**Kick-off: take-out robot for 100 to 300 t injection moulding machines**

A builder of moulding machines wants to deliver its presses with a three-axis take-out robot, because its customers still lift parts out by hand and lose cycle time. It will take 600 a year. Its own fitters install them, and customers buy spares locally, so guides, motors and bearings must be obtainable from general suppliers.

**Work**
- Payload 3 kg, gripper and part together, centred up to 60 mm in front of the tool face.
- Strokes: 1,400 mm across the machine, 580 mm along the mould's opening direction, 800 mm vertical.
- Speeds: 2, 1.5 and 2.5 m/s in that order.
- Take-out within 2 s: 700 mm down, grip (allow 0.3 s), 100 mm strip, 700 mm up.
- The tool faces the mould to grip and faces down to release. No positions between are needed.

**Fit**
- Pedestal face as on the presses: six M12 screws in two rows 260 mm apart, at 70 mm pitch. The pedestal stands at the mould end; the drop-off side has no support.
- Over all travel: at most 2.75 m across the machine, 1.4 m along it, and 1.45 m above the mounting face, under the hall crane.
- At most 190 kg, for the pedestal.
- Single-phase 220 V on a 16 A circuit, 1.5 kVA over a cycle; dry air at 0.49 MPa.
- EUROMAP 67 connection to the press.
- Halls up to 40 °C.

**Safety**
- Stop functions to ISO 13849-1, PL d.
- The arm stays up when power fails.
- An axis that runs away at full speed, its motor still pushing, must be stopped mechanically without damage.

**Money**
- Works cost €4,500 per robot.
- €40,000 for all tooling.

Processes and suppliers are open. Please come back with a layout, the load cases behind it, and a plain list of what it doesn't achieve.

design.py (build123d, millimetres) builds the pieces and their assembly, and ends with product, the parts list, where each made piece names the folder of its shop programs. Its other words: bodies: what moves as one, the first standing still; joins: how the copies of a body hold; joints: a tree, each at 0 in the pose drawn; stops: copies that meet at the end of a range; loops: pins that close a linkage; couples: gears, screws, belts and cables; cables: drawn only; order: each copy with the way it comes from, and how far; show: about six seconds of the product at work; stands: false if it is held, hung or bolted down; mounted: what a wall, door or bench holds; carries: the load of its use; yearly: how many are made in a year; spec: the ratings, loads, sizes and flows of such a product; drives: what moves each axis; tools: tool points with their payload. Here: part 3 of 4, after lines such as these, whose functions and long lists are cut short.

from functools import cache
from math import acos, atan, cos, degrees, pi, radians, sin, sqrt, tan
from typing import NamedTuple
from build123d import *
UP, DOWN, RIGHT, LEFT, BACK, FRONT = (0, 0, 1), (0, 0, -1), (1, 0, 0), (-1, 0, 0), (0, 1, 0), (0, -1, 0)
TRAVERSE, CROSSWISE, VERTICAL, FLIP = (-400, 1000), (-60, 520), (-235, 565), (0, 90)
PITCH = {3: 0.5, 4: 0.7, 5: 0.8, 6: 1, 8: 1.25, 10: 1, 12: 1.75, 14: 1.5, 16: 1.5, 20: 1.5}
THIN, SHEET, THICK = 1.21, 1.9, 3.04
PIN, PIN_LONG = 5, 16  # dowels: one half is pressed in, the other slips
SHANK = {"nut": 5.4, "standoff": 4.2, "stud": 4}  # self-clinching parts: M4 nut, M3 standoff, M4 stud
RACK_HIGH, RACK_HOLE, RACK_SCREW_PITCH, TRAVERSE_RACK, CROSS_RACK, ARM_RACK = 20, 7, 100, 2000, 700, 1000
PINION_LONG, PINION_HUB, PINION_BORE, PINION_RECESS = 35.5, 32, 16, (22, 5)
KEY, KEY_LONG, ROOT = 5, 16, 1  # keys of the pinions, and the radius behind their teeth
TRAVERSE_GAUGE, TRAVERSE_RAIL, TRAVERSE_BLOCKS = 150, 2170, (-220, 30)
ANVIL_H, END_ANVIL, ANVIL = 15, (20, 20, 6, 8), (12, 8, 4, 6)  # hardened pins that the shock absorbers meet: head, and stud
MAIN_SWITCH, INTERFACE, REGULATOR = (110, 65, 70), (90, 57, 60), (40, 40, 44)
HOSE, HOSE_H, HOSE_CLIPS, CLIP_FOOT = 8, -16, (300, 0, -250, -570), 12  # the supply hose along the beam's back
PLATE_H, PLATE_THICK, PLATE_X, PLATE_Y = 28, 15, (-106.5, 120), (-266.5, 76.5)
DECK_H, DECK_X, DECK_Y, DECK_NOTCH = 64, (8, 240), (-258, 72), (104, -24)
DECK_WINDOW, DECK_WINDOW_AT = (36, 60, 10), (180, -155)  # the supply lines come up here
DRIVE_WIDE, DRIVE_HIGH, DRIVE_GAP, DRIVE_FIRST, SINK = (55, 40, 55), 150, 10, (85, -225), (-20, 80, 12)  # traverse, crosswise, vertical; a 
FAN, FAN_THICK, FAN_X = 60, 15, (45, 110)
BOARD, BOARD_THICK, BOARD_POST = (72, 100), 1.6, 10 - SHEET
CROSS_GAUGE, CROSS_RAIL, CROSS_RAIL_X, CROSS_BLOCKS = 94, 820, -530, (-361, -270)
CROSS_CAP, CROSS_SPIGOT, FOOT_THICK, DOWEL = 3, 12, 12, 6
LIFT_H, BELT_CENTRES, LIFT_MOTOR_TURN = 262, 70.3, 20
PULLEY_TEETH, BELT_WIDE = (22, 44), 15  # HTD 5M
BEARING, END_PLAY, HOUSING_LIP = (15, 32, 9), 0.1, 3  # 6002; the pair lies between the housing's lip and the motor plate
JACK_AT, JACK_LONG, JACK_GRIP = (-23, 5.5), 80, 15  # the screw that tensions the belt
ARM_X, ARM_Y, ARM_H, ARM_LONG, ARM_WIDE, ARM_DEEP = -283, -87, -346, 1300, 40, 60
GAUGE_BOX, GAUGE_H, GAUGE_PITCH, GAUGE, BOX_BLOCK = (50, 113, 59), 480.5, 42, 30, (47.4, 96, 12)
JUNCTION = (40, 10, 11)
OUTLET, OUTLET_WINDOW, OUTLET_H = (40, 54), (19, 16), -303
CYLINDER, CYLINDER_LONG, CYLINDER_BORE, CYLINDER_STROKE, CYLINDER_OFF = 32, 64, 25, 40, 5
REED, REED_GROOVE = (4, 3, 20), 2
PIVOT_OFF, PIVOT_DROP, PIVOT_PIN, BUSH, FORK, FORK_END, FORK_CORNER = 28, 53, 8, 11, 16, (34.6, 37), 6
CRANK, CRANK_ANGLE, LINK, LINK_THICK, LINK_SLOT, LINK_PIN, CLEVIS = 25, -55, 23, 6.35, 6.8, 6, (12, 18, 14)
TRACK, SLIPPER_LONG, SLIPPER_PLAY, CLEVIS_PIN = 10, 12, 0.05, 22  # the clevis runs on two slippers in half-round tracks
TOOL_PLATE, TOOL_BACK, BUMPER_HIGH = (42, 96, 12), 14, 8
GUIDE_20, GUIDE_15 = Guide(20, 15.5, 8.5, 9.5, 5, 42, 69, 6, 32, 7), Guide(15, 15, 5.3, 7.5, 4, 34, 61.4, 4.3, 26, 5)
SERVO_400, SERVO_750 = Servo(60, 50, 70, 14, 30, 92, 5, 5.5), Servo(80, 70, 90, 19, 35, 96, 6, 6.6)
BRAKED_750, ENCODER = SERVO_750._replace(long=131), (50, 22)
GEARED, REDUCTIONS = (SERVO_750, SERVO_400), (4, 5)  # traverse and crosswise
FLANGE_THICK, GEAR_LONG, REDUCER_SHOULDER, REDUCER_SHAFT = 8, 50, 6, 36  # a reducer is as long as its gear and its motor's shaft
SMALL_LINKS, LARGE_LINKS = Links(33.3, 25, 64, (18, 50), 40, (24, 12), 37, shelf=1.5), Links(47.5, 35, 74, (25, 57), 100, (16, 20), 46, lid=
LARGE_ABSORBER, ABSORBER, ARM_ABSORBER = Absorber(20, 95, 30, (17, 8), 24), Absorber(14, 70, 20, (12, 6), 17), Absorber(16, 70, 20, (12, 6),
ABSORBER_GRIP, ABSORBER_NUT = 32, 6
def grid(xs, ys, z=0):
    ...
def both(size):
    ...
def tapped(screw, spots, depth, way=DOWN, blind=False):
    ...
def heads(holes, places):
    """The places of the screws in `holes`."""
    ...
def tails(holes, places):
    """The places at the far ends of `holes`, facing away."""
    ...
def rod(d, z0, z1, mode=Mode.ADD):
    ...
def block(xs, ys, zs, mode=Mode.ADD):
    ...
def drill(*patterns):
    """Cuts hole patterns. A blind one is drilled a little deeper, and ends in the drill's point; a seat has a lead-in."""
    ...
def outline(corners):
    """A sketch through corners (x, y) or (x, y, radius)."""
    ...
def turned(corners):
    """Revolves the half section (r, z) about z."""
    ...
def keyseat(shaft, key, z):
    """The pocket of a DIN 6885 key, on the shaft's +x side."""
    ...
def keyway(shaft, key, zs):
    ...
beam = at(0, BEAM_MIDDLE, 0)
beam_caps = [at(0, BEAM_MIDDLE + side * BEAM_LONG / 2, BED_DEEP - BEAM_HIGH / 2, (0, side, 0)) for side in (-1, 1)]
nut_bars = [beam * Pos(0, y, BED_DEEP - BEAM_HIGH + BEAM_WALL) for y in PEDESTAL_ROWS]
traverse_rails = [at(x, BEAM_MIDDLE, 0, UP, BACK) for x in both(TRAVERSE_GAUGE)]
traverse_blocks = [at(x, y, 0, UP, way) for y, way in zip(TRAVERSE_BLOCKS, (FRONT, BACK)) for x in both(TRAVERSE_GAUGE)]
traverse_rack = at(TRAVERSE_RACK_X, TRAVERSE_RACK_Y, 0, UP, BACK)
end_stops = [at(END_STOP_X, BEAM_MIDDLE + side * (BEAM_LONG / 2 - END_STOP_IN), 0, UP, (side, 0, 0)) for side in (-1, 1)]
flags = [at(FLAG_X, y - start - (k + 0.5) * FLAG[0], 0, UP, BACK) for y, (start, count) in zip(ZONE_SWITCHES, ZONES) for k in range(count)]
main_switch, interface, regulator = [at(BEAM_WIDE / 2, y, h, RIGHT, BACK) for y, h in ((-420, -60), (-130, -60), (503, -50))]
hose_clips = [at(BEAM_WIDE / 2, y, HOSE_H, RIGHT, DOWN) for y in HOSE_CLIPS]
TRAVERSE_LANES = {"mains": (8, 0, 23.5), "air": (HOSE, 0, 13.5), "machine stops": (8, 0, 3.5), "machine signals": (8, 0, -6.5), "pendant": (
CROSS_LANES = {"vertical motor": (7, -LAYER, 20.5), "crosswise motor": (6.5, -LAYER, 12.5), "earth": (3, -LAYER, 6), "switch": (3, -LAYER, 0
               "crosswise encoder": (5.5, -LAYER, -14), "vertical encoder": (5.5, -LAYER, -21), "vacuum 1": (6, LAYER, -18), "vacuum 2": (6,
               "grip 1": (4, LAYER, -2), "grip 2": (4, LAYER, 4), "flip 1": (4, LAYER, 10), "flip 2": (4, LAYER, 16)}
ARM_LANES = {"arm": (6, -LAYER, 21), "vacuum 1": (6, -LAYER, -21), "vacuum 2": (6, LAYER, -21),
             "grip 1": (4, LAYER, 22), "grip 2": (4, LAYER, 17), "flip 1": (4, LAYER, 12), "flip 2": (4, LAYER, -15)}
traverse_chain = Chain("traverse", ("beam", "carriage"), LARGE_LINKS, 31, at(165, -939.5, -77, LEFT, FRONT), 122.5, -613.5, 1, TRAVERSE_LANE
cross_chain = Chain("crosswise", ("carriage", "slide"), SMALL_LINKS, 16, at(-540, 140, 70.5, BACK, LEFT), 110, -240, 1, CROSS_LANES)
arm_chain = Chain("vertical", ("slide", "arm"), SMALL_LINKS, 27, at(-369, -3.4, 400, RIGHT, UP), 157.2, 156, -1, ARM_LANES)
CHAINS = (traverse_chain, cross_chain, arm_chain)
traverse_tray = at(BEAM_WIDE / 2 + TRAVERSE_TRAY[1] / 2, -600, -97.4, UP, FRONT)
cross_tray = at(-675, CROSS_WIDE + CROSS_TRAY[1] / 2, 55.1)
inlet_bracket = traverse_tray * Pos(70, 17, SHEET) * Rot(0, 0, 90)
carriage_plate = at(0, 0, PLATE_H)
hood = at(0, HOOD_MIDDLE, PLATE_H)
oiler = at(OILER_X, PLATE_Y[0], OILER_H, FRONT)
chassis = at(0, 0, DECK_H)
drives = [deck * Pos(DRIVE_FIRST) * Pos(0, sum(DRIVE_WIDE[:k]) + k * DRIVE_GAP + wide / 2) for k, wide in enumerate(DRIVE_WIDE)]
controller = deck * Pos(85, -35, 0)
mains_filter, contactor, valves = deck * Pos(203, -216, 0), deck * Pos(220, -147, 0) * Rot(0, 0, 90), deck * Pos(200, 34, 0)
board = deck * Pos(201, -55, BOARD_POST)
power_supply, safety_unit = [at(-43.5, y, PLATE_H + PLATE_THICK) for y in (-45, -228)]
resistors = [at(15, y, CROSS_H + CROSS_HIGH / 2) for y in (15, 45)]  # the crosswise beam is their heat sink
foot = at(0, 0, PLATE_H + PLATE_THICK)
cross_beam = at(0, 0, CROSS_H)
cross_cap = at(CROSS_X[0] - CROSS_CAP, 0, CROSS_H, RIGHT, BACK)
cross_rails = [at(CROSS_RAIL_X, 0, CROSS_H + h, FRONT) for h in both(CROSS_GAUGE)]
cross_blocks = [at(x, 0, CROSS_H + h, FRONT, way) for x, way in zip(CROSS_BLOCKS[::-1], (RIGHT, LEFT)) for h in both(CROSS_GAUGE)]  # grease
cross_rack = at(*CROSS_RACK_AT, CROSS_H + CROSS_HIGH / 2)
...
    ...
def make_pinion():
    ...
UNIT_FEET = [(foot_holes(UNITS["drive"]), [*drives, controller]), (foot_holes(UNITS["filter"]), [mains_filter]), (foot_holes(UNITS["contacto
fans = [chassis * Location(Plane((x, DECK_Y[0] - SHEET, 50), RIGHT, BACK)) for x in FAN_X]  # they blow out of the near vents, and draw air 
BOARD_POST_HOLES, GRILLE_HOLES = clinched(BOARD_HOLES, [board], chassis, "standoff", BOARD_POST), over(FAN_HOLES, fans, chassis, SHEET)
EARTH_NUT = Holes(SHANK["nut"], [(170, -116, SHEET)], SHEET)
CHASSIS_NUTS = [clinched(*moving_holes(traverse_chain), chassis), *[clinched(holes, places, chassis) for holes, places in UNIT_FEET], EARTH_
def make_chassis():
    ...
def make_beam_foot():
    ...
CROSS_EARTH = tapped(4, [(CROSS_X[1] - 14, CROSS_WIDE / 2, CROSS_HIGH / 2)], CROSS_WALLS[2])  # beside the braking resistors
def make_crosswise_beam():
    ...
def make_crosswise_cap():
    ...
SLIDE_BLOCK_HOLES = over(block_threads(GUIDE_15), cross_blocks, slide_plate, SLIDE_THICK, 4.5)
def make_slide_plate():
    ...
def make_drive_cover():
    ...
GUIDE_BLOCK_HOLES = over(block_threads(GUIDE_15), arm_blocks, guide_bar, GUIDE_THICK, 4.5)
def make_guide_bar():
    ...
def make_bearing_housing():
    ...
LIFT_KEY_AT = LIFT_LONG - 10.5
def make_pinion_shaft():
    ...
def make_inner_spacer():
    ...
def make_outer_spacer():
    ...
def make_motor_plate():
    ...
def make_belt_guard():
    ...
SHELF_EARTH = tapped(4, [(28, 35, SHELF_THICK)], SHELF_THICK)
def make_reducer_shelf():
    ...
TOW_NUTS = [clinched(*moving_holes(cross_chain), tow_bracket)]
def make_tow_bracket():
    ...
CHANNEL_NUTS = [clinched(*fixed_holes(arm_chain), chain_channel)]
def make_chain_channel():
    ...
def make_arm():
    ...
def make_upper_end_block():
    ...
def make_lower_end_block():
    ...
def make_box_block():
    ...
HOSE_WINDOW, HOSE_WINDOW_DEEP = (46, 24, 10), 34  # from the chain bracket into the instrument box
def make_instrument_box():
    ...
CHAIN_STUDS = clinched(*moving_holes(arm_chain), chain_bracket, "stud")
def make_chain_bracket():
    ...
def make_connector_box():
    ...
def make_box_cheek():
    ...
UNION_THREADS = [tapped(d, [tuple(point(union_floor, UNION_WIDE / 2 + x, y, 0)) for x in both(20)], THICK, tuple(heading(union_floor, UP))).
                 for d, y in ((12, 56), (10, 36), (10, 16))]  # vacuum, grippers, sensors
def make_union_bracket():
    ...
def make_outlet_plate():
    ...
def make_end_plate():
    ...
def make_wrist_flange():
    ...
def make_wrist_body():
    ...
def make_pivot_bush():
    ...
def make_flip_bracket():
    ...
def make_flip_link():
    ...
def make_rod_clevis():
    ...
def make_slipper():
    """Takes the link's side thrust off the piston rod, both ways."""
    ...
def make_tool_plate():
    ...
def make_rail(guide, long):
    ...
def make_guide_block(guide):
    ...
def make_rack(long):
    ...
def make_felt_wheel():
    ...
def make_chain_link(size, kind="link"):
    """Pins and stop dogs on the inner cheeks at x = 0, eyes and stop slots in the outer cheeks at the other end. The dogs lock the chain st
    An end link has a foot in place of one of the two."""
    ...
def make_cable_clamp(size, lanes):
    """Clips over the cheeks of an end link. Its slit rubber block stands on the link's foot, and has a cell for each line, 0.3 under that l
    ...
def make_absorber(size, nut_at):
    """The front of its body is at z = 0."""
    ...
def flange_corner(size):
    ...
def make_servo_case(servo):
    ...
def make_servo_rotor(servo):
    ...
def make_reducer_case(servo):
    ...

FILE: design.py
@cache
def make_reducer_output():
    r = PINION_BORE / 2
    with BuildPart() as carrier:
        turned([(0, -REDUCER_SHAFT), (r - 0.5, -REDUCER_SHAFT), (r, 0.5 - REDUCER_SHAFT), (r, -REDUCER_SHOULDER), (10, -REDUCER_SHOULDER), (10, 20.1), (21, 20.1), (21, 45.9), (0, 45.9)])
        keyseat(PINION_BORE, KEY, -20)
        drill(OUTPUT_THREAD)
    return carrier.part


@cache
def make_reducer_input(servo):
    with BuildPart() as hub:
        rod(32, -servo.shaft_long - 3.8, -5)
        rod(servo.shaft, -servo.shaft_long, 0, Mode.SUBTRACT)
        keyway(servo.shaft, servo.key, (-servo.shaft_long, 0))
    return hub.part


def pulley_radius(teeth):
    return teeth * 5 / (2 * pi) - 0.57


def pulley_rim(teeth, z0, z1):
    with BuildSketch(Plane.XY.offset(z0)) as rim:
        Circle(pulley_radius(teeth))
        with PolarLocations(pulley_radius(teeth) - 0.6, teeth):
            Circle(1.55, mode=Mode.SUBTRACT)
    extrude(rim.sketch, z1 - z0)


@cache
def make_motor_pulley():
    with BuildPart() as pulley:
        pulley_rim(PULLEY_TEETH[0], 1, 18)
        rod(40, 0, 1)
        rod(40, 18, 19)
        rod(32, 19, 27)
        rod(SERVO_750.shaft, 0, 27, Mode.SUBTRACT)
        keyway(SERVO_750.shaft, SERVO_750.key, (0, 27))
        drill(PULLEY_THREAD._replace(depth=8))
    return pulley.part


@cache
def make_shaft_pulley():
    with BuildPart() as pulley:
        pulley_rim(PULLEY_TEETH[1], 9.5, 26.5)
        turned([(0, 0), (10.2, 0), (10.2, 1), (13, 1), (13, 9.5), (0, 9.5)])
        rod(BEARING[0], 0, 27, Mode.SUBTRACT)
        rod(22, 21, 27, Mode.SUBTRACT)
        keyway(BEARING[0], KEY, (0, 27))
    return pulley.part


@cache
def make_timing_belt():
    """Its back."""
    small, large = [pulley_radius(teeth) + 0.02 for teeth in PULLEY_TEETH]
    lean = acos((small - large) / BELT_CENTRES)
    with BuildPart() as belt:
        with BuildSketch():
            for back, mode in ((1.7, Mode.ADD), (0, Mode.SUBTRACT)):
                a = [(-BELT_CENTRES + (small + back) * cos(lean), side * (small + back) * sin(lean)) for side in (1, -1)]
                b = [((large + back) * cos(lean), side * (large + back) * sin(lean)) for side in (1, -1)]
                with BuildLine():
                    ThreePointArc(a[0], (-BELT_CENTRES - small - back, 0), a[1])
                    Line(a[1], b[1])
                    ThreePointArc(b[1], (large + back, 0), b[0])
                    Line(b[0], a[0])
                make_face(mode=mode)
        extrude(amount=BELT_WIDE / 2, both=True)
    return belt.part


@cache
def make_ring(bore, outside, wide):
    """A washer, or one ring of a bearing."""
    with BuildPart() as washer:
        rod(outside, 0, wide)
        rod(bore, 0, wide, Mode.SUBTRACT)
    return washer.part


@cache
def make_key(size):
    with BuildPart() as key:
        with BuildSketch(Plane((0, 0, 0), UP, RIGHT)):
            SlotOverall(KEY_LONG, size)
        extrude(amount=size)
    return key.part


# ---------------------------------------------------------------- bought: pneumatics and control gear

STROKE = rod_pin(FLIP[1])[1] - rod_pin()[1]
PISTON_AT, PISTON_THICK, SPARE = 9, 6, (CYLINDER_STROKE - STROKE) / 2  # the stop screws end the flip before the piston does


@cache
def make_cylinder_barrel():
    with BuildPart() as barrel:
        with BuildSketch():
            RectangleRounded(CYLINDER, CYLINDER, 2)
            with Locations((0, -CYLINDER / 2), (-CYLINDER / 2, 0)):  # switch grooves
                Rectangle(REED[0], 2 * REED_GROOVE, mode=Mode.SUBTRACT)
        extrude(amount=CYLINDER_LONG)
        rod(CYLINDER_BORE, PISTON_AT - SPARE, PISTON_AT + PISTON_THICK + STROKE + SPARE, Mode.SUBTRACT)
        rod(10.1, 0, PISTON_AT, Mode.SUBTRACT)
        drill(BARREL_HOLES, PORTS, SPARE_PORTS)
    return barrel.part


@cache
def make_cylinder_piston():
    long = (cylinder.position - piston.position).Z + PISTON_AT
    with BuildPart() as ram:
        rod(6, -6, 0)  # goes into the clevis with thread lock
        rod(10, 0, long)
        rod(CYLINDER_BORE - 0.1, long, long + PISTON_THICK)
    return ram.part


@cache
def make_reed_switch():
    with BuildPart() as switch:
        block(both(REED[0]), (-REED[1], 0), (0, REED[2]))
    return switch.part


@cache
def make_bumper_screw():
    """Its head and the polyurethane pad on it stand BUMPER_HIGH over the work."""
    with BuildPart() as screw:
        rod(5, -9, 3)
        with BuildSketch(Plane.XY.offset(3)):
            RegularPolygon(5, 6, major_radius=False)
        extrude(amount=2)
        rod(9.5, 5, BUMPER_HIGH)
    return screw.part


@cache
def make_vacuum_tee():
    with BuildPart() as tee:
        rod(5, -3, 0)
        rod(10, 0, 18)
        with Locations(Plane((0, 0, 8), z_dir=RIGHT)):
            rod(9.5, 0, 13)
            rod(4, 0, 13, Mode.SUBTRACT)
        rod(4.2, 4, 18, Mode.SUBTRACT)
        rod(2, -3, 4, Mode.SUBTRACT)
    return tee.part


@cache
def make_flow_control():
    with BuildPart() as elbow:
        rod(5, -3, 13)
        rod(9, 0, 11)
        with Locations(Plane((0, 0, 6), z_dir=RIGHT)):
            rod(8, 0, 10)
            rod(2.5, 0, 10, Mode.SUBTRACT)
        rod(2, -3, 7, Mode.SUBTRACT)
    return elbow.part


@cache
def make_fitting(thread, hexagon, collar, tube):
    """A bulkhead union or a panel socket: thread below z = 0, hexagon and collar above, and a mouth for its tube or lead at each end."""
    with BuildPart() as fitting:
        with BuildSketch():
            RegularPolygon(hexagon / 2, 6, major_radius=False)
        extrude(amount=4)
        rod(thread, -12, 0)
        rod(hexagon - 2, 4, collar)
        rod(0.7 * tube, -12, collar, Mode.SUBTRACT)
        for z in (-12, collar - 5):
            rod(tube, z, z + 5, Mode.SUBTRACT)
    return fitting.part


@cache
def make_vacuum_switch():
    with BuildPart() as switch:
        block(both(GAUGE), both(GAUGE), (0, 20))
        block(both(GAUGE + 2), both(GAUGE + 2), (-2.5, 0))
        block(both(24), (-2, 12), (-2.5, -2), Mode.SUBTRACT)  # display
        with Locations(*grid((-8, 0, 8), [-9])):
            rod(5, -3.2, -2.5)  # keys
        for side in (-1, 1):  # panel clips
            extrude(Plane.XZ * outline([(side * GAUGE / 2, THIN + 0.05), (side * (GAUGE / 2 + 0.6), THIN + 0.05), (side * GAUGE / 2, 6)]), 5, both=True)
        drill(GAUGE_PORT)
    return switch.part


@cache
def make_proximity_switch():
    with BuildPart() as switch:
        block((-23, 7), both(12), (0, 11))
        rod(8, 10.8, 11, Mode.SUBTRACT)  # the sensing face
        drill(SENSOR_HOLES)
    return switch.part


@cache
def make_sensor_junction():
    with BuildPart() as strip:
        bar(*JUNCTION)
        drill(JUNCTION_HOLES)
    return strip.part


def cased(long, wide, high):
    """A unit's case on its foot, with a screw at each end."""
    block(both(long), both(wide), (0, high))
    block(both(long + 20), both(min(wide, 24)), (0, 3))
    drill(foot_holes(long))


DRIVE_SOCKETS = {"mains": 62, "motor": 84, "encoder": 106, "control": 126}


@cache
def make_servo_drive(wide):
    long = UNITS["drive"]
    with BuildPart() as drive:
        cased(long, wide, DRIVE_HIGH)
        with Locations((SINK[0], -wide / 2)), GridLocations(8, 0, SINK[1] // 8, 1):
            block(both(5), (0, SINK[2]), (0, DRIVE_HIGH), Mode.SUBTRACT)
        for z in DRIVE_SOCKETS.values():
            block((long / 2, long / 2 + 6), (6, 17), (z - 8, z + 8))
        block((long / 2 - 1, long / 2), both(28), (138, 147), Mode.SUBTRACT)  # display
    return drive.part


@cache
def make_module(long, wide, high):
    """A controller, the supply, the filter or the contactor: a case with a terminal step at each end."""
    with BuildPart() as module:
        cased(long, wide, high)
        for side in (-1, 1):
            block((side * (long / 2 - 10), side * long / 2), both(wide), (high - 10, high), Mode.SUBTRACT)
            with Locations(*grid([side * (long / 2 - 5)], (-wide / 3.5, 0, wide / 3.5))):
                rod(4, high - 12, high - 10, Mode.SUBTRACT)
    return module.part


@cache
def make_braking_resistor():
    with BuildPart() as resistor:
        cased(UNITS["resistor"], 26, 20)
    return resistor.part


MAINS_THREAD = tapped(20, [(MAIN_SWITCH[0] / 2, -19, 45)], 14, LEFT)


@cache
def make_main_switch():
    long, _, high = MAIN_SWITCH
    with BuildPart() as switch:
        cased(*MAIN_SWITCH)
        rod(48, high, high + 6)
        block(both(44), both(10), (high, high + 20))  # the handle, which takes a padlock
        with Locations(Plane((-long / 2, -19, 20), z_dir=LEFT)):
            rod(18, 0, 16)  # gland
        drill(MAINS_THREAD)
    return switch.part


INTERFACE_GLANDS = (18, 40)


@cache
def make_machine_socket():
    """Two 25-pole Han D inserts in a size 32 A housing, to EUROMAP 67."""
    long, _, high = INTERFACE
    with BuildPart() as housing:
        cased(*INTERFACE)
        with Locations(*grid([0], both(25))):
            block(both(66), both(17), (high - 12, high), Mode.SUBTRACT)
        with Locations(*[Plane((-long / 2, 17, z), z_dir=LEFT) for z in INTERFACE_GLANDS]):
            rod(18, 0, 16)
    return housing.part


@cache
def make_filter_regulator():
    long, _, high = REGULATOR
    with BuildPart() as unit:
        cased(*REGULATOR)
        with Locations(Plane((0, 0, high / 2), z_dir=BACK)):
            rod(30, 0, 60)  # knob
            rod(36, -85, 0)  # bowl
        rod(28, high, high + 8)  # gauge
        with Locations(Plane((0, 12, high / 2), z_dir=RIGHT)):
            rod(14, *both(long + 30))
            rod(6, *both(long + 30), Mode.SUBTRACT)
    return unit.part


@cache
def make_hose_clip():
    with BuildPart() as clip:
        block((0, CLIP_FOOT + 5), both(10), (0, CLIP_HOLE.depth))
        with Locations(Plane((0, 0, HOSE / 2 + 1.2), z_dir=BACK)):
            rod(HOSE + 2.2, *both(10))
            rod(HOSE, *both(10), Mode.SUBTRACT)
        drill(CLIP_HOLE)
    return clip.part


VALVE_STATIONS = (-30, -18, -6, 6, 18, 30)  # two ejectors, two grippers, the flip, and the flip's shut-off


@cache
def make_valve_island():
    with BuildPart() as island:
        cased(UNITS["valves"], 74, 28)
        with Locations(*grid([0], VALVE_STATIONS)):
            block((-26, 26), both(10.5), (28, 48))
            block((6, 26), both(10.5), (48, 56))
    return island.part


@cache
def make_fan():
    with BuildPart() as frame:
        with BuildSketch():
            RectangleRounded(FAN, FAN, 4)
            Circle(28, mode=Mode.SUBTRACT)
            Circle(13)
            with PolarLocations(20, 7):
                Rectangle(20, 2, rotation=25)
        extrude(amount=FAN_THICK)
        drill(FAN_HOLES)
    return frame.part


@cache
def make_grommet(window, grip):
    """Lines a window (wide, long, corner) in sheet that lies from z = 0 to `grip`."""
    with BuildPart() as grommet:
        for grow, z0, z1, mode in ((1, -1, 0, Mode.ADD), (0, 0, grip, Mode.ADD), (1, grip, grip + 1, Mode.ADD), (-1, -1, grip + 1, Mode.SUBTRACT)):
            with BuildSketch(Plane.XY.offset(z0)):
                RectangleRounded(window[0] + 2 * grow, window[1] + 2 * grow, window[2] + grow)
            extrude(amount=z1 - z0, mode=mode)
    return grommet.part


LUG_THICK, LUG_LONG, LOCK_THICK = 0.8, 16, 1


@cache
def make_earth_lug():
    with BuildPart() as lug:
        rod(8, 0, LUG_THICK)
        block((0, LUG_LONG), both(3), (0, LUG_THICK))
        with Locations(Plane((0, 0, 2.2), z_dir=RIGHT)):
            rod(4, 8, LUG_LONG)
            rod(2.4, 8, LUG_LONG, Mode.SUBTRACT)
        rod(4.3, 0, LUG_THICK, Mode.SUBTRACT)
    return lug.part


@cache
def make_relay_board():
    with BuildPart() as laminate:
        with BuildSketch():
            Rectangle(*BOARD)
        extrude(amount=BOARD_THICK)
        drill(BOARD_HOLES)
    return laminate.part


# ---------------------------------------------------------------- bought: fasteners

def socket(across, top, deep):
    with BuildSketch(Plane.XY.offset(top)) as hexagon:
        RegularPolygon(across / 2, 6, major_radius=False)
    extrude(hexagon.sketch, -deep, mode=Mode.SUBTRACT)


@cache
def make_cap_screw(d, long):
    head, key = {3: (5.5, 2.5), 4: (7, 3), 5: (8.5, 4), 6: (10, 5), 8: (13, 6)}[d]
    with BuildPart() as screw:
        rod(d, -long, 0)
        rod(head, 0, d)
        socket(key, d, 0.55 * d)
    return screw.part


@cache
def make_button_screw(d, long):
    with BuildPart() as screw:
        turned([(0, -long), (d / 2, -long), (d / 2, 0), (0.95 * d, 0), (0.95 * d, 0.08 * d), (0.86 * d, 0.22 * d), (0.42 * d, 0.55 * d), (0, 0.55 * d)])
        socket(d / 2 + 0.5, 0.55 * d, 0.35 * d)
    return screw.part


@cache
def make_set_screw(d, long):
    with BuildPart() as screw:
        rod(d, -long, 0)
        socket(d / 2, 0, 2)
    return screw.part


@cache
def make_shoulder_screw():
    with BuildPart() as screw:
        rod(6, -11, 0)
        rod(8, 0, 10)
        rod(13, 10, 15.5)
        socket(4, 15.5, 3)
    return screw.part


@cache
def make_clinch_nut():
    with BuildPart() as nut:
        turned([(2, -0.9), (SHANK["nut"] / 2, -0.9), (SHANK["nut"] / 2, 0), (3.95, 0), (3.95, 2), (2, 2)])
    return nut.part


@cache
def make_clinch_stud(long):
    with BuildPart() as shank:
        rod(SHANK["stud"], 0, long)
        chamfer(shank.edges().sort_by(Axis.Z)[-1], 0.45)
    return shank.part


@cache
def make_lock_nut():
    with BuildPart() as nut:
        with BuildSketch():
            RegularPolygon(3.5, 6, major_radius=False)
        extrude(amount=3.2)
        rod(6.2, 3.2, 5)
        rod(4, 0, 5, Mode.SUBTRACT)
    return nut.part


@cache
def make_dowel(d, long):
    with BuildPart() as pin:
        rod(d, 0, long)
        chamfer(pin.edges().filter_by(GeomType.CIRCLE), d / 10)
    return pin.part


@cache
def make_post(d, across, long):
    with BuildPart() as post:
        with BuildSketch():
            RegularPolygon(across / 2, 6, major_radius=False)
        extrude(amount=long)
        rod(d, -1.6 * d, 0)
        rod(d, long - 2 * d, long, Mode.SUBTRACT)
    return post.part


@cache
def make_anvil(d, long, stud, stud_long):
    with BuildPart() as anvil:
        rod(d, 0, long)
        chamfer(anvil.edges().sort_by(Axis.Z)[-1], d / 20)
        with PolarLocations(d / 2, 2):  # spanner flats
            block(both(0.15 * d), both(d), (0, long / 2), Mode.SUBTRACT)
        rod(stud, -stud_long, 0)
    return anvil.part


@cache
def make_thin_nut():
    with BuildPart() as nut:
        with BuildSketch():
            RegularPolygon(4, 6, major_radius=False)
            Circle(2.5, mode=Mode.SUBTRACT)
        extrude(amount=2.5)
    return nut.part


@cache
def make_blind_grommet():
    with BuildPart() as plug:
        for grow, z0, z1 in ((0, 0, THICK), (0.5, THICK, THICK + 0.5)):
            with BuildSketch(Plane.XY.offset(z0)):
                RectangleRounded(OUTLET_WINDOW[0] + 2 * grow, OUTLET_WINDOW[1] + 2 * grow, 3 + grow)
            extrude(amount=z1 - z0)
        rod(OUTLET_WINDOW[1] + 2, -1, 0)
    return plug.part


@cache
def make_oil_nipple():
    with BuildPart() as nipple:
        turned([(1, -5), (3, -5), (3, 0), (4, 0), (4, 3), (2, 4), (3.2, 7), (2, 9), (1, 9)])
    return nipple.part


# ---------------------------------------------------------------- assembly

POST_LONG = DECK_H - PLATE_H - PLATE_THICK
inlets, outlets = heads(INLET_THREADS, [inlet_bracket]), [head for holes in UNION_THREADS for head in heads(holes, [union_bracket])]
earths = [*heads(EARTH_NUT, [chassis]), traverse_tray * Location(Plane(BEAM_EARTH_HOLE.spots[0], LEFT, BACK)), *heads(SHELF_EARTH, [shelf]), *heads(CROSS_EARTH, [cross_beam])]
earth_lugs = [earth * Pos(0, 0, LOCK_THICK) for earth in earths]

SHEETS = {"Traverse tray-1": (traverse_tray, TRAVERSE_TRAY_NUTS), "Crosswise tray-1": (cross_tray, CROSS_TRAY_NUTS), "Chassis-1": (chassis, CHASSIS_NUTS),
          "Tow bracket-1": (tow_bracket, TOW_NUTS), "Chain channel-1": (chain_channel, CHANNEL_NUTS)}
clinch_nuts = [(sheet, nut) for sheet, (place, patterns) in SHEETS.items() for holes in patterns for nut in tails(holes, [place])]
chain_feet = [head for chain in CHAINS for end in (fixed_holes, moving_holes) for head in heads(*end(chain))]
hose_grommet = gauge_box * Location(Plane((GAUGE_BOX[0] / 2 - THIN, 0, HOSE_WINDOW_DEEP), BACK, RIGHT))
motor_washers = heads(flange_holes(SERVO_750), [servos[0], lift_servo])
washered_screws = [place * Pos(0, 0, 1) for place in motor_washers]
motor_keys = [place * Pos(servo.shaft / 2 - 0.6 * servo.key, 0, 12 - servo.shaft_long) for place, servo in zip([*servos, lift_servo], [*GEARED, BRAKED_750])]
JACK_TIP = sqrt(flange_corner(SERVO_750.flange) ** 2 - (JACK_AT[0] + JACK_THREAD.d / 2) ** 2) - BELT_CENTRES
jack_screw = housing * Location(Plane((JACK_TIP + JACK_LONG, *JACK_AT), z_dir=RIGHT))
vacuum_tees = [gauge * Pos(GAUGE_PORT.spots[0]) * Rot(0, 0, turn) for gauge, turn in zip(gauges, (15, -15))]
flip_stops = [head for holes in FLIP_STOPS for head in heads(holes, [pivot])]
spacers = bearings[0] * Pos(0, 0, BEARING[2])
box_washers = heads(UNION_BRACKET_HOLES, [union_bracket])
flow_controls = [cylinder * Location(Plane(spot, UP, BACK)) for spot in PORTS.spots]
end_washers = [*[pinion * Pos(0, 0, PINION_RECESS[1]) * Rot(180, 0, 0) for pinion in pinions], large_pulley * Pos(0, 0, 21)]

PLACES = {
    # Traverse beam
    "Traverse beam": [beam],
    "Nut bar": nut_bars,
    "Beam cap": beam_caps,
    "Traverse rail": traverse_rails,
    "Traverse rail screw": heads(rail_holes(GUIDE_20, TRAVERSE_RAIL), traverse_rails),
    "Traverse rack": [traverse_rack],
    "Rack screw": heads(rack_holes(TRAVERSE_RACK), [traverse_rack]) + heads(rack_holes(ARM_RACK), [arm_rack]) + heads(rack_holes(CROSS_RACK), [cross_rack]),
    "End stop": end_stops,
    "End stop screw": heads(END_STOP_HOLES, end_stops),
    "End anvil": heads(END_STOP_THREAD, end_stops),
    "Stop block": stops,
    "Stop screw": heads(STOP_HOLES, stops),
    "Anvil": heads(STOP_THREAD, stops[1:2]),
    "Dowel": [pin * Pos(0, 0, -PIN_LONG / 2) for pins in DOWELS.values() for pin in pins],
    "Zone flag": flags,
    "Flag screw, thread lock": heads(FLAG_HOLES, flags),
    "Traverse tray": [traverse_tray],
    "Traverse tray screw, thread lock": heads(TRAVERSE_TRAY_HOLES, [traverse_tray]),
    "Inlet bracket": [inlet_bracket],
    "Inlet screw": heads(INLET_HOLES, [inlet_bracket]),
    "Pendant socket": inlets[:1],
    "Gate socket": inlets[1:],
    "Main switch": [main_switch],
    "Mains inlet": heads(MAINS_THREAD, [main_switch]),
    "Interface socket": [interface],
    "Filter regulator": [regulator],
    "Hose clip": hose_clips,
    "Supply screw, nylon patch": [head for holes, places in BEAM_FEET for head in heads(holes, places)],
    # Carriage
    "Traverse block": traverse_blocks,
    "Carriage plate": [carriage_plate],
    "Carriage screw": heads(CARRIAGE_BLOCK_HOLES, [carriage_plate]),
    "Traverse striker": [traverse_striker],
    "Traverse striker screw": heads(TRAVERSE_STRIKER_HOLES, [traverse_striker]),
    "Traverse shock absorber": traverse_absorbers,
    "Home switch": sensors,
    "Switch screw": heads(SENSOR_HOLES, sensors),
    "Oiler block": [oiler],
    "Oiler screw": heads(OILER_HOLES, [oiler]),
    "Oil nipple": heads(NIPPLE_THREAD, [oiler]),
    "Felt wheel": [felt_wheel],
    "Felt axle, thread lock": heads(AXLE_THREAD, [oiler]),
    # Traverse and crosswise drives
    "Pinion": pinions,
    "Traverse reducer case": reducers[:1],
    "Traverse reducer output": reducer_outputs[:1],
    "Traverse reducer input": servos[:1],
    "Traverse servo stator": servos[:1],
    "Traverse servo rotor": servos[:1],
    "Reducer case": reducers[1:],
    "Reducer output": reducer_outputs[1:],
    "Reducer input": servos[1:],
    "Reducer screw": heads(flange_holes(SERVO_400), reducers),
    "Servo stator": servos[1:],
    "Servo rotor": servos[1:],
    "Servo screw": washered_screws[:4] + heads(flange_holes(SERVO_400), servos[1:]) + washered_screws[4:],
    "Key": [*[place * Pos(PINION_BORE / 2 - 3, 0, -20) for place in reducer_outputs], lift_shaft * Pos(BEARING[0] / 2 - 3, 0, LIFT_KEY_AT), motor_keys[1]],
    "End washer": end_washers,
    "End screw, thread lock": [place * Pos(0, 0, 2) for place in end_washers],
    # Control gear
    "Chassis post": heads(POST_THREADS, [carriage_plate]),
    "Chassis": [chassis],
    "Chassis screw, thread lock": heads(DECK_HOLES, [chassis]),
    "Traverse servo drive": drives[:1],
    "Servo drive": drives[1:2],
    "Vertical servo drive": drives[2:],
    "Braking resistor": resistors,
    "Safety controller": [safety_unit],
    "Power supply": [power_supply],
    "Motion controller": [controller],
    "Mains filter": [mains_filter],
    "Contactor": [contactor],
    "Valve island": [valves],
    "Unit screw, nylon patch": [head for holes, places in (*PLATE_FEET, RESISTOR_FEET, *UNIT_FEET) for head in heads(holes, places)],
    "Lock washer": earths + box_washers,
    "Earth lug": earth_lugs,
    "Earth screw": [lug * Pos(0, 0, LUG_THICK) for lug in earth_lugs],
    "Fan": fans,
    "Fan screw": heads(GRILLE_HOLES, [chassis]),
    "Chassis grommet": [chassis * Pos(DECK_WINDOW_AT)],
    "Board post": [head * Pos(0, 0, -SHEET) for head in heads(BOARD_POST_HOLES, [chassis])],
    "Relay board": [board],
    "Board screw, nylon patch": heads(BOARD_HOLES, [board]),
    "Hood": [hood],
    "Hood screw, nylon patch": [head for holes in HOOD_HOLES for head in heads(holes, [hood])],
    # Crosswise beam
    "Beam foot": [foot],
    "Foot screw": heads(FOOT_HOLES, [foot]),
    "Foot dowel": [head * Pos(0, 0, -24) for head in heads(FOOT_DOWELS, [foot])],
    "Crosswise beam": [cross_beam],
    "Root screw": heads(ROOT_HOLES, [foot]),
    "Crosswise cap": [cross_cap],
    "Cap screw": heads(CROSS_CAP_HOLES, [cross_beam]),
    "Crosswise rail": cross_rails,
    "Crosswise rail screw": heads(rail_holes(GUIDE_15, CROSS_RAIL), cross_rails),
    "Crosswise rack": [cross_rack],
    "Crosswise tray": [cross_tray],
    "Crosswise tray screw, thread lock": heads(CROSS_TRAY_HOLES, [cross_tray]),
    # Crosswise carriage and vertical drive
    "Guide block": cross_blocks + arm_blocks,
    "Block screw": heads(SLIDE_BLOCK_HOLES, [slide_plate]) + heads(GUIDE_BLOCK_HOLES, [guide_bar]),
    "Slide plate": [slide_plate],
    "Guide bar": [guide_bar],
    "Guide bar screw": heads(GUIDE_HOLES, [slide_plate]),
    "Crosswise striker": [cross_striker],
    "Crosswise striker screw": heads(CROSS_STRIKER_HOLES, [cross_striker]),
    "Crosswise shock absorber": cross_absorbers,
    "Vertical striker": [arm_striker],
    "Vertical striker screw": heads(ARM_STRIKER_HOLES, [arm_striker]),
    "Vertical shock absorber": arm_absorbers,
    "Bearing housing": [housing],
    "Motor plate": [motor_plate],
    "Housing screw": heads(MOTOR_PLATE_HOLES, [motor_plate]),
    "Bearing outer ring": bearings,
    "Bearing inner ring": bearings,
    "Inner spacer": [spacers],
    "Outer spacer": [spacers],
    "Pinion shaft": [lift_shaft],
    "Vertical servo stator": [lift_servo],
    "Vertical servo rotor": [lift_servo],
    "Motor washer": motor_washers,
    "Motor key": motor_keys[::2],
    "Jack screw, nylon patch": [jack_screw],
    "Motor pulley": [small_pulley],
    "Pulley set screw, thread lock": [head * Pos(0, 0, -0.5) for head in heads(PULLEY_THREAD, [small_pulley])],
    "Shaft pulley": [large_pulley],
    "Timing belt": [housing * Pos(0, 0, -18)],
    "Belt guard": [belt_guard],
    "Guard screw, thread lock": heads(GUARD_HOLES, [belt_guard]),
    "Reducer shelf": [shelf],
    "Shelf screw, thread lock": heads(SHELF_HOLES, [shelf]),
    "Tow bracket": [tow_bracket],
    "Tow screw, thread lock": heads(TOW_HOLES, [tow_bracket]),
    "Chain channel": [chain_channel],
    "Channel screw, thread lock": heads(CHANNEL_HOLES, [chain_channel]),
    "Drive cover": [drive_cover],
    "Cover screw, nylon patch": [head for holes in COVER_HOLES for head in heads(holes, [drive_cover])],
    # Arm
    "Arm": [arm],
    "Arm rail": [arm_rail],
    "Arm rail screw": heads(rail_holes(GUIDE_15, ARM_LONG), [arm_rail]),
    "Arm rack": [arm_rack],
    "Upper end block": end_blocks[:1],
    "Lower end block": end_blocks[1:],
    "End block screw": heads(UPPER_BLOCK_HOLES, end_blocks[:1]) + heads(LOWER_BLOCK_HOLES, end_blocks[1:]),
    "Box block": [box_block],
    "Box block screw": heads(BOX_BLOCK_HOLES, [box_block]),
    "Instrument box": [gauge_box],
    "Chain bracket": [chain_bracket],
    "Instrument box screw, thread lock": heads(BOX_SIDE_HOLES[0], [gauge_box]) + heads(CHAIN_BRACKET_HOLES, [chain_bracket]),
    "Hose grommet": [hose_grommet],
    "Vacuum switch": gauges,
    "Vacuum tee": vacuum_tees,
    "Sensor junction": [junction],
    "Junction screw": heads(JUNCTION_HOLES, [junction]),
    "Connector box": [plug_box],
    "Box cheek": box_cheeks,
    "Union bracket": [union_bracket],
    "Connector box screw": [place * Pos(0, 0, LOCK_THICK) for place in box_washers],
    "Vacuum union": outlets[:2],
    "Tool union": outlets[2:4],
    "Tool socket": outlets[4:],
    "Outlet plate": [outlet_plate],
    "Blind grommet": [outlet_plate],
    "Outlet screw": heads(OUTLET_HOLES, [outlet_plate]),
    # Wrist
    "End plate": [end_plate],
    "Wrist flange": [wrist_flange],
    "Wrist screw": heads(WRIST_HOLES, [wrist_flange]),
    "Cylinder barrel": [cylinder],
    "Cylinder piston": [piston],
    "Reed switch": reed_switches,
    "Tie screw": heads(TIE_HOLES, [wrist_flange]),
    "Flow control": flow_controls,
    "Port plug": heads(SPARE_PORTS, [cylinder]),
    "Wrist body": [pivot],
    "Pivot bush": [pivot * Rot(turn, 0, 0) * Pos(0, 0, -CYLINDER / 2) for turn in (180, 0)],
    "Bumper screw": flip_stops,
    "Bumper lock nut": flip_stops,
    "Flip bracket": [pivot],
    "Pivot pin": [pivot * Pos(0, 0, -CYLINDER / 2)],
    "Flip link": [flip_link],
    "Rod clevis": [clevis],
    "Link pin": [pivot * Pos(*crank_pin(), -CLEVIS[2] / 2)],
    "Clevis pin": [clevis * Pos(0, 0, -CLEVIS_PIN / 2)],
    "Slipper": slippers,
    "Tool plate": [tool_plate],
    "Tool plate screw": heads(TOOL_HOLES, [tool_plate]),
    # Cable chains
    "Large chain link": traverse_chain.links(),
    "Large fixed link": [traverse_chain.fixed_end()],
    "Large moving link": [traverse_chain.moving_end()],
    "Small chain link": cross_chain.links() + arm_chain.links(),
    "Small fixed link": [cross_chain.fixed_end(), arm_chain.fixed_end()],
    "Small moving link": [cross_chain.moving_end(), arm_chain.moving_end()],
    "Large cable clamp": traverse_chain.clamps(),
    "Small cable clamp": cross_chain.clamps(),
    "Arm cable clamp": arm_chain.clamps(),
    "Chain screw, nylon patch": chain_feet[:-2],
    "Chain stud": [head * Pos(0, 0, -SHEET) for head in heads(CHAIN_STUDS, [chain_bracket])],
    "Lock nut": chain_feet[-2:] + tails(FAN_HOLES, fans),
    "Clinch nut": [nut for _, nut in clinch_nuts],
}

if __name__ == "__main__":
    assembly = Compound(children=[
        beam * make_traverse_beam(),  # Traverse beam-1
        *[place * make_nut_bar() for place in PLACES["Nut bar"]],  # Nut bar
        *[place * make_beam_cap() for place in PLACES["Beam cap"]],  # Beam cap
        *[place * make_rail(GUIDE_20, TRAVERSE_RAIL) for place in PLACES["Traverse rail"]],  # Traverse rail
        *[place * make_cap_screw(5, 16) for place in PLACES["Traverse rail screw"]],  # Traverse rail screw
        traverse_rack * make_rack(TRAVERSE_RACK),  # Traverse rack-1
        *[place * make_cap_screw(5, 16) for place in PLACES["Rack screw"]],  # Rack screw
        *[place * make_end_stop() for place in PLACES["End stop"]],  # End stop
        *[place * make_cap_screw(8, 20) for place in PLACES["End stop screw"]],  # End stop screw
        *[place * make_anvil(*END_ANVIL) for place in PLACES["End anvil"]],  # End anvil
        *[place * make_stop_block() for place in PLACES["Stop block"]],  # Stop block
        *[place * make_cap_screw(4, 20) for place in PLACES["Stop screw"]],  # Stop screw
        *[place * make_anvil(*ANVIL) for place in PLACES["Anvil"]],  # Anvil
        *[place * make_dowel(PIN, PIN_LONG) for place in PLACES["Dowel"]],  # Dowel
        *[place * make_zone_flag() for place in PLACES["Zone flag"]],  # Zone flag
        *[place * make_cap_screw(4, 16) for place in PLACES["Flag screw, thread lock"]],  # Flag screw, thread lock
        traverse_tray * make_traverse_tray(),  # Traverse tray-1
        *[place * make_button_screw(5, 10) for place in PLACES["Traverse tray screw, thread lock"]],  # Traverse tray screw, thread lock
        inlet_bracket * make_inlet_bracket(),  # Inlet bracket-1
        *[place * make_cap_screw(4, 12) for place in PLACES["Inlet screw"]],  # Inlet screw
        *[place * make_fitting(20, 24, 24, 7) for place in PLACES["Pendant socket"]],  # Pendant socket
        *[place * make_fitting(20, 24, 24, 5) for place in PLACES["Gate socket"]],  # Gate socket
        *[place * make_main_switch() for place in PLACES["Main switch"]],  # Main switch
        *[place * make_fitting(20, 24, 20, 8) for place in PLACES["Mains inlet"]],  # Mains inlet
        *[place * make_machine_socket() for place in PLACES["Interface socket"]],  # Interface socket
        *[place * make_filter_regulator() for place in PLACES["Filter regulator"]],  # Filter regulator
        *[place * make_hose_clip() for place in PLACES["Hose clip"]],  # Hose clip
        *[place * make_button_screw(4, 10) for place in PLACES["Supply screw, nylon patch"]],  # Supply screw, nylon patch
        *[place * make_guide_block(GUIDE_20) for place in PLACES["Traverse block"]],  # Traverse block
        carriage_plate * make_carriage_plate(),  # Carriage plate-1
        *[place * make_cap_screw(5, 16) for place in PLACES["Carriage screw"]],  # Carriage screw
        *[place * make_traverse_striker() for place in PLACES["Traverse striker"]],  # Traverse striker
        *[place * make_cap_screw(8, 30) for place in PLACES["Traverse striker screw"]],  # Traverse striker screw
        *[place * make_absorber(LARGE_ABSORBER, LARGE_ABSORBER.body - ABSORBER_GRIP - ABSORBER_NUT) for place in PLACES["Traverse shock absorber"]],  # Traverse shock absorber
        *[place * make_proximity_switch() for place in PLACES["Home switch"]],  # Home switch
        *[place * make_cap_screw(3, 12) for place in PLACES["Switch screw"]],  # Switch screw
        oiler * make_oiler_block(),  # Oiler block-1
        *[place * make_cap_screw(4, 25) for place in PLACES["Oiler screw"]],  # Oiler screw
        *[place * make_oil_nipple() for place in PLACES["Oil nipple"]],  # Oil nipple
        felt_wheel * make_felt_wheel(),  # Felt wheel-1
        *[place * make_shoulder_screw() for place in PLACES["Felt axle, thread lock"]],  # Felt axle, thread lock
        *[place * make_pinion() for place in PLACES["Pinion"]],  # Pinion
        *[place * make_reducer_case(SERVO_750) for place in PLACES["Traverse reducer case"]],  # Traverse reducer case
        *[place * make_reducer_output() for place in PLACES["Traverse reducer output"]],  # Traverse reducer output
        *[place * make_reducer_input(SERVO_750) for place in PLACES["Traverse reducer input"]],  # Traverse reducer input
        *[place * make_servo_case(SERVO_750) for place in PLACES["Traverse servo stator"]],  # Traverse servo stator
        *[place * make_servo_rotor(SERVO_750) for place in PLACES["Traverse servo rotor"]],  # Traverse servo rotor
        *[place * make_reducer_case(SERVO_400) for place in PLACES["Reducer case"]],  # Reducer case
        *[place * make_reducer_output() for place in PLACES["Reducer output"]],  # Reducer output
        *[place * make_reducer_input(SERVO_400) for place in PLACES["Reducer input"]],  # Reducer input
        *[place * make_cap_screw(5, 16) for place in PLACES["Reducer screw"]],  # Reducer screw
        *[place * make_servo_case(SERVO_400) for place in PLACES["Servo stator"]],  # Servo stator
        *[place * make_servo_rotor(SERVO_400) for place in PLACES["Servo rotor"]],  # Servo rotor
        *[place * make_cap_screw(5, 16) for place in PLACES["Servo screw"]],  # Servo screw
        *[place * make_key(KEY) for place in PLACES["Key"]],  # Key
        *[place * make_ring(5.3, 20, 2) for place in PLACES["End washer"]],  # End washer
        *[place * make_button_screw(5, 12) for place in PLACES["End screw, thread lock"]],  # End screw, thread lock
        *[place * make_post(5, 8, POST_LONG) for place in PLACES["Chassis post"]],  # Chassis post
        chassis * make_chassis(),  # Chassis-1
        *[place * make_button_screw(5, 10) for place in PLACES["Chassis screw, thread lock"]],  # Chassis screw, thread lock
        *[place * make_servo_drive(DRIVE_WIDE[0]) for place in PLACES["Traverse servo drive"]],  # Traverse servo drive
        *[place * make_servo_drive(DRIVE_WIDE[1]) for place in PLACES["Servo drive"]],  # Servo drive
        *[place * make_servo_drive(DRIVE_WIDE[2]) for place in PLACES["Vertical servo drive"]],  # Vertical servo drive
        *[place * make_braking_resistor() for place in PLACES["Braking resistor"]],  # Braking resistor
        safety_unit * make_module(UNITS["safety"], 45, 114),  # Safety controller-1
        power_supply * make_module(UNITS["supply"], 30, 97),  # Power supply-1
        controller * make_module(UNITS["drive"], 20, 120),  # Motion controller-1
        mains_filter * make_module(UNITS["filter"], 50, 40),  # Mains filter-1
        contactor * make_module(UNITS["contactor"], 36, 62),  # Contactor-1
        valves * make_valve_island(),  # Valve island-1
        *[place * make_button_screw(4, 10) for place in PLACES["Unit screw, nylon patch"]],  # Unit screw, nylon patch
        *[place * make_ring(4.3, 8, LOCK_THICK) for place in PLACES["Lock washer"]],  # Lock washer
        *[place * make_earth_lug() for place in PLACES["Earth lug"]],  # Earth lug
        *[place * make_button_screw(4, 8) for place in PLACES["Earth screw"]],  # Earth screw
        *[place * make_fan() for place in PLACES["Fan"]],  # Fan
        *[place * make_button_screw(4, 25) for place in PLACES["Fan screw"]],  # Fan screw
        *[place * make_grommet(DECK_WINDOW, SHEET) for place in PLACES["Chassis grommet"]],  # Chassis grommet
        *[place * make_ring(3, SHANK["standoff"], SHEET + BOARD_POST) for place in PLACES["Board post"]],  # Board post
        board * make_relay_board(),  # Relay board-1
        *[place * make_button_screw(3, 8) for place in PLACES["Board screw, nylon patch"]],  # Board screw, nylon patch
        hood * make_hood(),  # Hood-1
        *[place * make_button_screw(4, 10) for place in PLACES["Hood screw, nylon patch"]],  # Hood screw, nylon patch
        foot * make_beam_foot(),  # Beam foot-1
        *[place * make_cap_screw(6, 25) for place in PLACES["Foot screw"]],  # Foot screw
        *[place * make_dowel(DOWEL, 24) for place in PLACES["Foot dowel"]],  # Foot dowel
        cross_beam * make_crosswise_beam(),  # Crosswise beam-1
        *[place * make_cap_screw(6, 16) for place in PLACES["Root screw"]],  # Root screw
        cross_cap * make_crosswise_cap(),  # Crosswise cap-1
        *[place * make_cap_screw(4, 12) for place in PLACES["Cap screw"]],  # Cap screw
        *[place * make_rail(GUIDE_15, CROSS_RAIL) for place in PLACES["Crosswise rail"]],  # Crosswise rail
        *[place * make_cap_screw(4, 16) for place in PLACES["Crosswise rail screw"]],  # Crosswise rail screw
        cross_rack * make_rack(CROSS_RACK),  # Crosswise rack-1
        cross_tray * make_crosswise_tray(),  # Crosswise tray-1
        *[place * make_button_screw(4, 8) for place in PLACES["Crosswise tray screw, thread lock"]],  # Crosswise tray screw, thread lock
        *[place * make_guide_block(GUIDE_15) for place in PLACES["Guide block"]],  # Guide block
        *[place * make_cap_screw(4, 12) for place in PLACES["Block screw"]],  # Block screw
        slide_plate * make_slide_plate(),  # Slide plate-1
        guide_bar * make_guide_bar(),  # Guide bar-1
        *[place * make_cap_screw(6, 16) for place in PLACES["Guide bar screw"]],  # Guide bar screw
        *[place * make_crosswise_striker() for place in PLACES["Crosswise striker"]],  # Crosswise striker
        *[place * make_cap_screw(6, 20) for place in PLACES["Crosswise striker screw"]],  # Crosswise striker screw
        *[place * make_absorber(ABSORBER, ABSORBER_GRIP) for place in PLACES["Crosswise shock absorber"]],  # Crosswise shock absorber
        *[place * make_vertical_striker() for place in PLACES["Vertical striker"]],  # Vertical striker
        *[place * make_cap_screw(6, 35) for place in PLACES["Vertical striker screw"]],  # Vertical striker screw
        *[place * make_absorber(ARM_ABSORBER, ABSORBER_GRIP) for place in PLACES["Vertical shock absorber"]],  # Vertical shock absorber
        housing * make_bearing_housing(),  # Bearing housing-1
        motor_plate * make_motor_plate(),  # Motor plate-1
        *[place * make_cap_screw(5, 50) for place in PLACES["Housing screw"]],  # Housing screw
        *[place * make_ring(20.5, *BEARING[1:]) for place in PLACES["Bearing outer ring"]],  # Bearing outer ring
        *[place * make_ring(BEARING[0], 20.4, BEARING[2]) for place in PLACES["Bearing inner ring"]],  # Bearing inner ring
        spacers * make_inner_spacer(),  # Inner spacer-1
        spacers * make_outer_spacer(),  # Outer spacer-1
        lift_shaft * make_pinion_shaft(),  # Pinion shaft-1
        lift_servo * make_servo_case(BRAKED_750),  # Vertical servo stator-1
        lift_servo * make_servo_rotor(BRAKED_750),  # Vertical servo rotor-1
        *[place * make_ring(5.3, 9, 1) for place in PLACES["Motor washer"]],  # Motor washer
        *[place * make_key(6) for place in PLACES["Motor key"]],  # Motor key
        *[place * make_cap_screw(5, JACK_LONG) for place in PLACES["Jack screw, nylon patch"]],  # Jack screw, nylon patch
        small_pulley * make_motor_pulley(),  # Motor pulley-1
        *[place * make_set_screw(4, 6) for place in PLACES["Pulley set screw, thread lock"]],  # Pulley set screw, thread lock
        large_pulley * make_shaft_pulley(),  # Shaft pulley-1
        *[place * make_timing_belt() for place in PLACES["Timing belt"]],  # Timing belt
        belt_guard * make_belt_guard(),  # Belt guard-1
        *[place * make_button_screw(3, 8) for place in PLACES["Guard screw, thread lock"]],  # Guard screw, thread lock
        shelf * make_reducer_shelf(),  # Reducer shelf-1
        *[place * make_cap_screw(6, 16) for place in PLACES["Shelf screw, thread lock"]],  # Shelf screw, thread lock
        tow_bracket * make_tow_bracket(),  # Tow bracket-1
        *[place * make_button_screw(4, 8) for place in PLACES["Tow screw, thread lock"]],  # Tow screw, thread lock
        chain_channel * make_chain_channel(),  # Chain channel-1
        *[place * make_button_screw(4, 8) for place in PLACES["Channel screw, thread lock"]],  # Channel screw, thread lock
        drive_cover * make_drive_cover(),  # Drive cover-1

        *[place * make_button_screw(3, 8) for place in PLACES["Cover screw, nylon patch"]],  # Cover screw, nylon patch
        arm * make_arm(),  # Arm-1
        arm_rail * make_rail(GUIDE_15, ARM_LONG),  # Arm rail-1
        *[place * make_cap_screw(4, 16) for place in PLACES["Arm rail screw"]],  # Arm rail screw
        arm_rack * make_rack(ARM_RACK),  # Arm rack-1
        *[place * make_upper_end_block() for place in PLACES["Upper end block"]],  # Upper end block
        *[place * make_lower_end_block() for place in PLACES["Lower end block"]],  # Lower end block
        *[place * make_cap_screw(4, 20) for place in PLACES["End block screw"]],  # End block screw
        box_block * make_box_block(),  # Box block-1
        *[place * make_cap_screw(4, 12) for place in PLACES["Box block screw"]],  # Box block screw
        gauge_box * make_instrument_box(),  # Instrument box-1
        chain_bracket * make_chain_bracket(),  # Chain bracket-1
        *[place * make_button_screw(4, 10) for place in PLACES["Instrument box screw, thread lock"]],  # Instrument box screw, thread lock
        hose_grommet * make_grommet(HOSE_WINDOW, THIN + SHEET),  # Hose grommet-1
        *[place * make_vacuum_switch() for place in PLACES["Vacuum switch"]],  # Vacuum switch
        *[place * make_vacuum_tee() for place in PLACES["Vacuum tee"]],  # Vacuum tee
        *[place * make_sensor_junction() for place in PLACES["Sensor junction"]],  # Sensor junction
        *[place * make_cap_screw(3, 12) for place in PLACES["Junction screw"]],  # Junction screw
        plug_box * make_connector_box(),  # Connector box-1
        *[place * make_box_cheek() for place in PLACES["Box cheek"]],  # Box cheek
        union_bracket * make_union_bracket(),  # Union bracket-1
        *[place * make_cap_screw(4, 10) for place in PLACES["Connector box screw"]],  # Connector box screw
        *[place * make_fitting(12, 14, 11, 6) for place in PLACES["Vacuum union"]],  # Vacuum union
        *[place * make_fitting(10, 13, 11, 4) for place in PLACES["Tool union"]],  # Tool union
        *[place * make_fitting(10, 13, 9, 5) for place in PLACES["Tool socket"]],  # Tool socket
        outlet_plate * make_outlet_plate(),  # Outlet plate-1
        *[place * make_blind_grommet() for place in PLACES["Blind grommet"]],  # Blind grommet
        *[place * make_button_screw(3, 8) for place in PLACES["Outlet screw"]],  # Outlet screw
        end_plate * make_end_plate(),  # End plate-1
        wrist_flange * make_wrist_flange(),  # Wrist flange-1
        *[place * make_cap_screw(5, 35) for place in PLACES["Wrist screw"]],  # Wrist screw
        cylinder * make_cylinder_barrel(),  # Cylinder barrel-1
        piston * make_cylinder_piston(),  # Cylinder piston-1
        *[place * make_reed_switch() for place in PLACES["Reed switch"]],  # Reed switch
        *[place * make_cap_screw(4, 75) for place in PLACES["Tie screw"]],  # Tie screw
        *[place * make_flow_control() for place in PLACES["Flow control"]],  # Flow control
        *[place * make_set_screw(5, 4) for place in PLACES["Port plug"]],  # Port plug
        pivot * make_wrist_body(),  # Wrist body-1
        *[place * make_pivot_bush() for place in PLACES["Pivot bush"]],  # Pivot bush
        *[place * make_bumper_screw() for place in PLACES["Bumper screw"]],  # Bumper screw
        *[place * make_thin_nut() for place in PLACES["Bumper lock nut"]],  # Bumper lock nut
        pivot * make_flip_bracket(),  # Flip bracket-1
        *[place * make_dowel(PIVOT_PIN, CYLINDER) for place in PLACES["Pivot pin"]],  # Pivot pin
        flip_link * make_flip_link(),  # Flip link-1
        clevis * make_rod_clevis(),  # Rod clevis-1
        *[place * make_dowel(LINK_PIN, CLEVIS[2]) for place in PLACES["Link pin"]],  # Link pin
        *[place * make_dowel(LINK_PIN, CLEVIS_PIN) for place in PLACES["Clevis pin"]],  # Clevis pin
        *[place * make_slipper() for place in PLACES["Slipper"]],  # Slipper
        tool_plate * make_tool_plate(),  # Tool plate-1
        *[place * make_cap_screw(5, 12) for place in PLACES["Tool plate screw"]],  # Tool plate screw
        *[place * make_chain_link(LARGE_LINKS) for place in PLACES["Large chain link"]],  # Large chain link
        *[place * make_chain_link(LARGE_LINKS, "fixed") for place in PLACES["Large fixed link"]],  # Large fixed link
        *[place * make_chain_link(LARGE_LINKS, "moving") for place in PLACES["Large moving link"]],  # Large moving link
        *[place * make_chain_link(SMALL_LINKS) for place in PLACES["Small chain link"]],  # Small chain link
        *[place * make_chain_link(SMALL_LINKS, "fixed") for place in PLACES["Small fixed link"]],  # Small fixed link
        *[place * make_chain_link(SMALL_LINKS, "moving") for place in PLACES["Small moving link"]],  # Small moving link
        *[place * make_cable_clamp(LARGE_LINKS, tuple(TRAVERSE_LANES.values())) for place in PLACES["Large cable clamp"]],  # Large cable clamp
        *[place * make_cable_clamp(SMALL_LINKS, tuple(CROSS_LANES.values())) for place in PLACES["Small cable clamp"]],  # Small cable clamp
        *[place * make_cable_clamp(SMALL_LINKS, tuple(ARM_LANES.values())) for place in PLACES["Arm cable clamp"]],  # Arm cable clamp
        *[place * make_button_screw(4, 8) for place in PLACES["Chain screw, nylon patch"]],  # Chain screw, nylon patch
        *[place * make_clinch_stud(12) for place in PLACES["Chain stud"]],  # Chain stud
        *[place * make_lock_nut() for place in PLACES["Lock nut"]],  # Lock nut
        *[place * make_clinch_nut() for place in PLACES["Clinch nut"]],  # Clinch nut
    ])


# ---------------------------------------------------------------- product

AL, EXTRUSION, S235, DC01 = "aluminium 6061-T6", "aluminium 6063-T6", "mild steel S235", "steel DC01"
GREY, BLUE, BLACK, BLUE_PLASTIC, BLACK_PLASTIC = "#bdbdbd paint", "#1e94ec paint", "#1c1c1c paint", "#1e94ec plastic", "#242424 plastic"
ANODISED, PALE, DARK = "aluminium", "aluminium", "#5c5c5c paint"
MOTOR_400 = "AC servo motor 220 V 400 W, 1.27 N m, 3000 rpm (5000 at most), with 17-bit absolute encoder"
MOTOR_750 = "AC servo motor 220 V 750 W, 2.39 N m, 3000 rpm, with 17-bit absolute encoder and 24 V spring-applied brake 3.2 N m"
TRAVERSE_MOTOR = "AC servo motor 220 V 750 W, 2.39 N m, 3000 rpm (5000 at most), rotor 1.4 kg cm2, with 17-bit absolute encoder"
REDUCER, TRAVERSE_REDUCER = "planetary reducer size 60, ratio 5:1", "planetary reducer size 60, ratio 4:1, 38 N m, with adapter for an 80 flange"
AIR_CYLINDER = "double-acting slim compact pneumatic cylinder, bore 25, stroke 40, with piston magnet and two 24 V reed switches in its grooves"


def made(folder, material, finish):
    return {"folder": folder, "material": material, "finish": finish}


def standard(name, finish="blackened steel"):
    return {"bought": name, "finish": finish}


def bought(name, grams, material="steel", finish="steel", threads=()):
    return {"bought": name, "grams": grams, "material": material, "finish": finish, "threads": list(threads)}


def stud(d, long, fine=0):
    return [{"male": True, "d": d, "pitch": fine or PITCH[d], "from": [0, 0, 0], "to": [0, 0, -long]}]


def threads(holes):
    return [{"male": False, "d": holes.d, "pitch": holes.pitch, "from": list(spot), "to": list(Vector(spot) + Vector(holes.way) * holes.depth)} for spot in holes.spots]


PIECES = {
    "Traverse beam": made("traverse_beam", S235, GREY),
    "Nut bar": made("nut_bar", S235, "steel"),
    "Beam cap": made("beam_cap", S235, GREY),
    "Traverse rail": bought("profile rail size 20 (EGR20), 2170 long", 4500),
    "Traverse rail screw": standard("ISO4762 M5x16"),
    "Traverse rack": bought("helical rack, module 1.5, 15 x 20 x 2000, hardened C45", 4200),
    "Rack screw": standard("ISO4762 M5x16"),
    "End stop": made("end_stop", AL, ANODISED),
    "End stop screw": standard("ISO4762 M8x20"),
    "End anvil": bought("hardened rest pin 20 x 20, M6 stud", 50, "steel", "steel", stud(*END_ANVIL[2:])),
    "Stop block": made("stop_block", S235, DARK),
    "Stop screw": standard("ISO4762 M4x20"),
    "Anvil": bought("hardened rest pin 12 x 8, M4 stud", 8, "steel", "steel", stud(*ANVIL[2:])),
    "Dowel": standard("ISO2338 5x16"),
    "Zone flag": made("zone_flag", S235, "zinc steel"),
    "Flag screw, thread lock": standard("ISO4762 M4x16"),
    "Traverse tray": made("traverse_tray", DC01, GREY),
    "Traverse tray screw, thread lock": standard("ISO7380 M5x10"),
    "Inlet bracket": made("inlet_bracket", AL, ANODISED),
    "Inlet screw": standard("ISO4762 M4x12"),
    "Pendant socket": bought("keyed panel socket M20, 12 poles, 24 V", 50, "brass", "nickel", stud(20, 12)),
    "Gate socket": bought("keyed panel socket M20, 5 poles, 24 V", 50, "brass", "nickel", stud(20, 12)),
    "Main switch": bought("enclosed lockable main switch with circuit breaker C16, 2 poles 250 V, and cable gland", 350, "PC", "light grey plastic", threads(MAINS_THREAD)),
    "Mains inlet": bought("keyed panel inlet M20 with shrouded pins and moulded-on lead, 2 poles and earth, 250 V 16 A", 45, "brass", "nickel", stud(20, 12)),
    "Interface socket": bought("EUROMAP 67 connector, 50 poles Han D, in a surface housing with two cable glands, 24 V", 420, "aluminium", "grey paint"),
    "Filter regulator": bought("filter regulator 0.05 to 0.85 MPa with shut-off valve, water trap, gauge and 8 mm push-in ports", 280, "aluminium", "aluminium"),
    "Hose clip": bought("P-clip for 8 mm tube", 1, "PA6", BLACK_PLASTIC),
    "Supply screw, nylon patch": standard("ISO7380 M4x10"),
    "Traverse block": bought("caged ball guide block size 20 (QEH20CA), C 16.5 kN", 240, threads=threads(block_threads(GUIDE_20))),
    "Carriage plate": made("carriage_plate", AL, ANODISED),
    "Carriage screw": standard("ISO4762 M5x16"),
    "Traverse striker": made("traverse_striker", AL, DARK),
    "Traverse striker screw": standard("ISO4762 M8x30"),
    "Traverse shock absorber": bought("hydraulic emergency shock absorber M20 x 1.5 with lock nut, stroke 30, 180 J, for 65 kg", 200, "steel", "blackened steel", stud(20, LARGE_ABSORBER.body)),
    "Home switch": bought("inductive proximity switch 24 V, range 4 mm, block 12 x 30", 12, "PBT-GF30", BLACK_PLASTIC),
    "Switch screw": standard("ISO4762 M3x12"),
    "Oiler block": made("oiler_block", AL, DARK),
    "Oiler screw": standard("ISO4762 M4x25"),
    "Oil nipple": bought("lubricating nipple DIN 71412 M6", 3, "steel", "blackened steel", stud(6, 5)),
    "Felt wheel": bought("felt lubricating pinion, module 1.5, 25 teeth", 8, "felt", "dark grey felt"),
    "Felt axle, thread lock": bought("shoulder screw ISO 7379 8 x 10, M6", 11, "steel", "blackened steel", stud(6, 11)),
    "Pinion": made("pinion", "alloy steel 42CrMo4", "blackened steel"),
    "Traverse reducer case": bought(TRAVERSE_REDUCER, 850, "steel", "aluminium", threads(reducer_threads(SERVO_750))),
    "Traverse reducer output": bought(TRAVERSE_REDUCER, 350, "steel", "steel", threads(OUTPUT_THREAD)),
    "Traverse reducer input": bought(TRAVERSE_REDUCER, 120),
    "Traverse servo stator": bought(TRAVERSE_MOTOR, 1450, "aluminium", BLACK),
    "Traverse servo rotor": bought(TRAVERSE_MOTOR, 650),
    "Reducer case": bought(REDUCER, 650, "steel", "aluminium", threads(reducer_threads(SERVO_400))),
    "Reducer output": bought(REDUCER, 350, "steel", "steel", threads(OUTPUT_THREAD)),
    "Reducer input": bought(REDUCER, 100),
    "Reducer screw": standard("ISO4762 M5x16"),
    "Servo stator": bought(MOTOR_400, 900, "aluminium", BLACK),
    "Servo rotor": bought(MOTOR_400, 350),
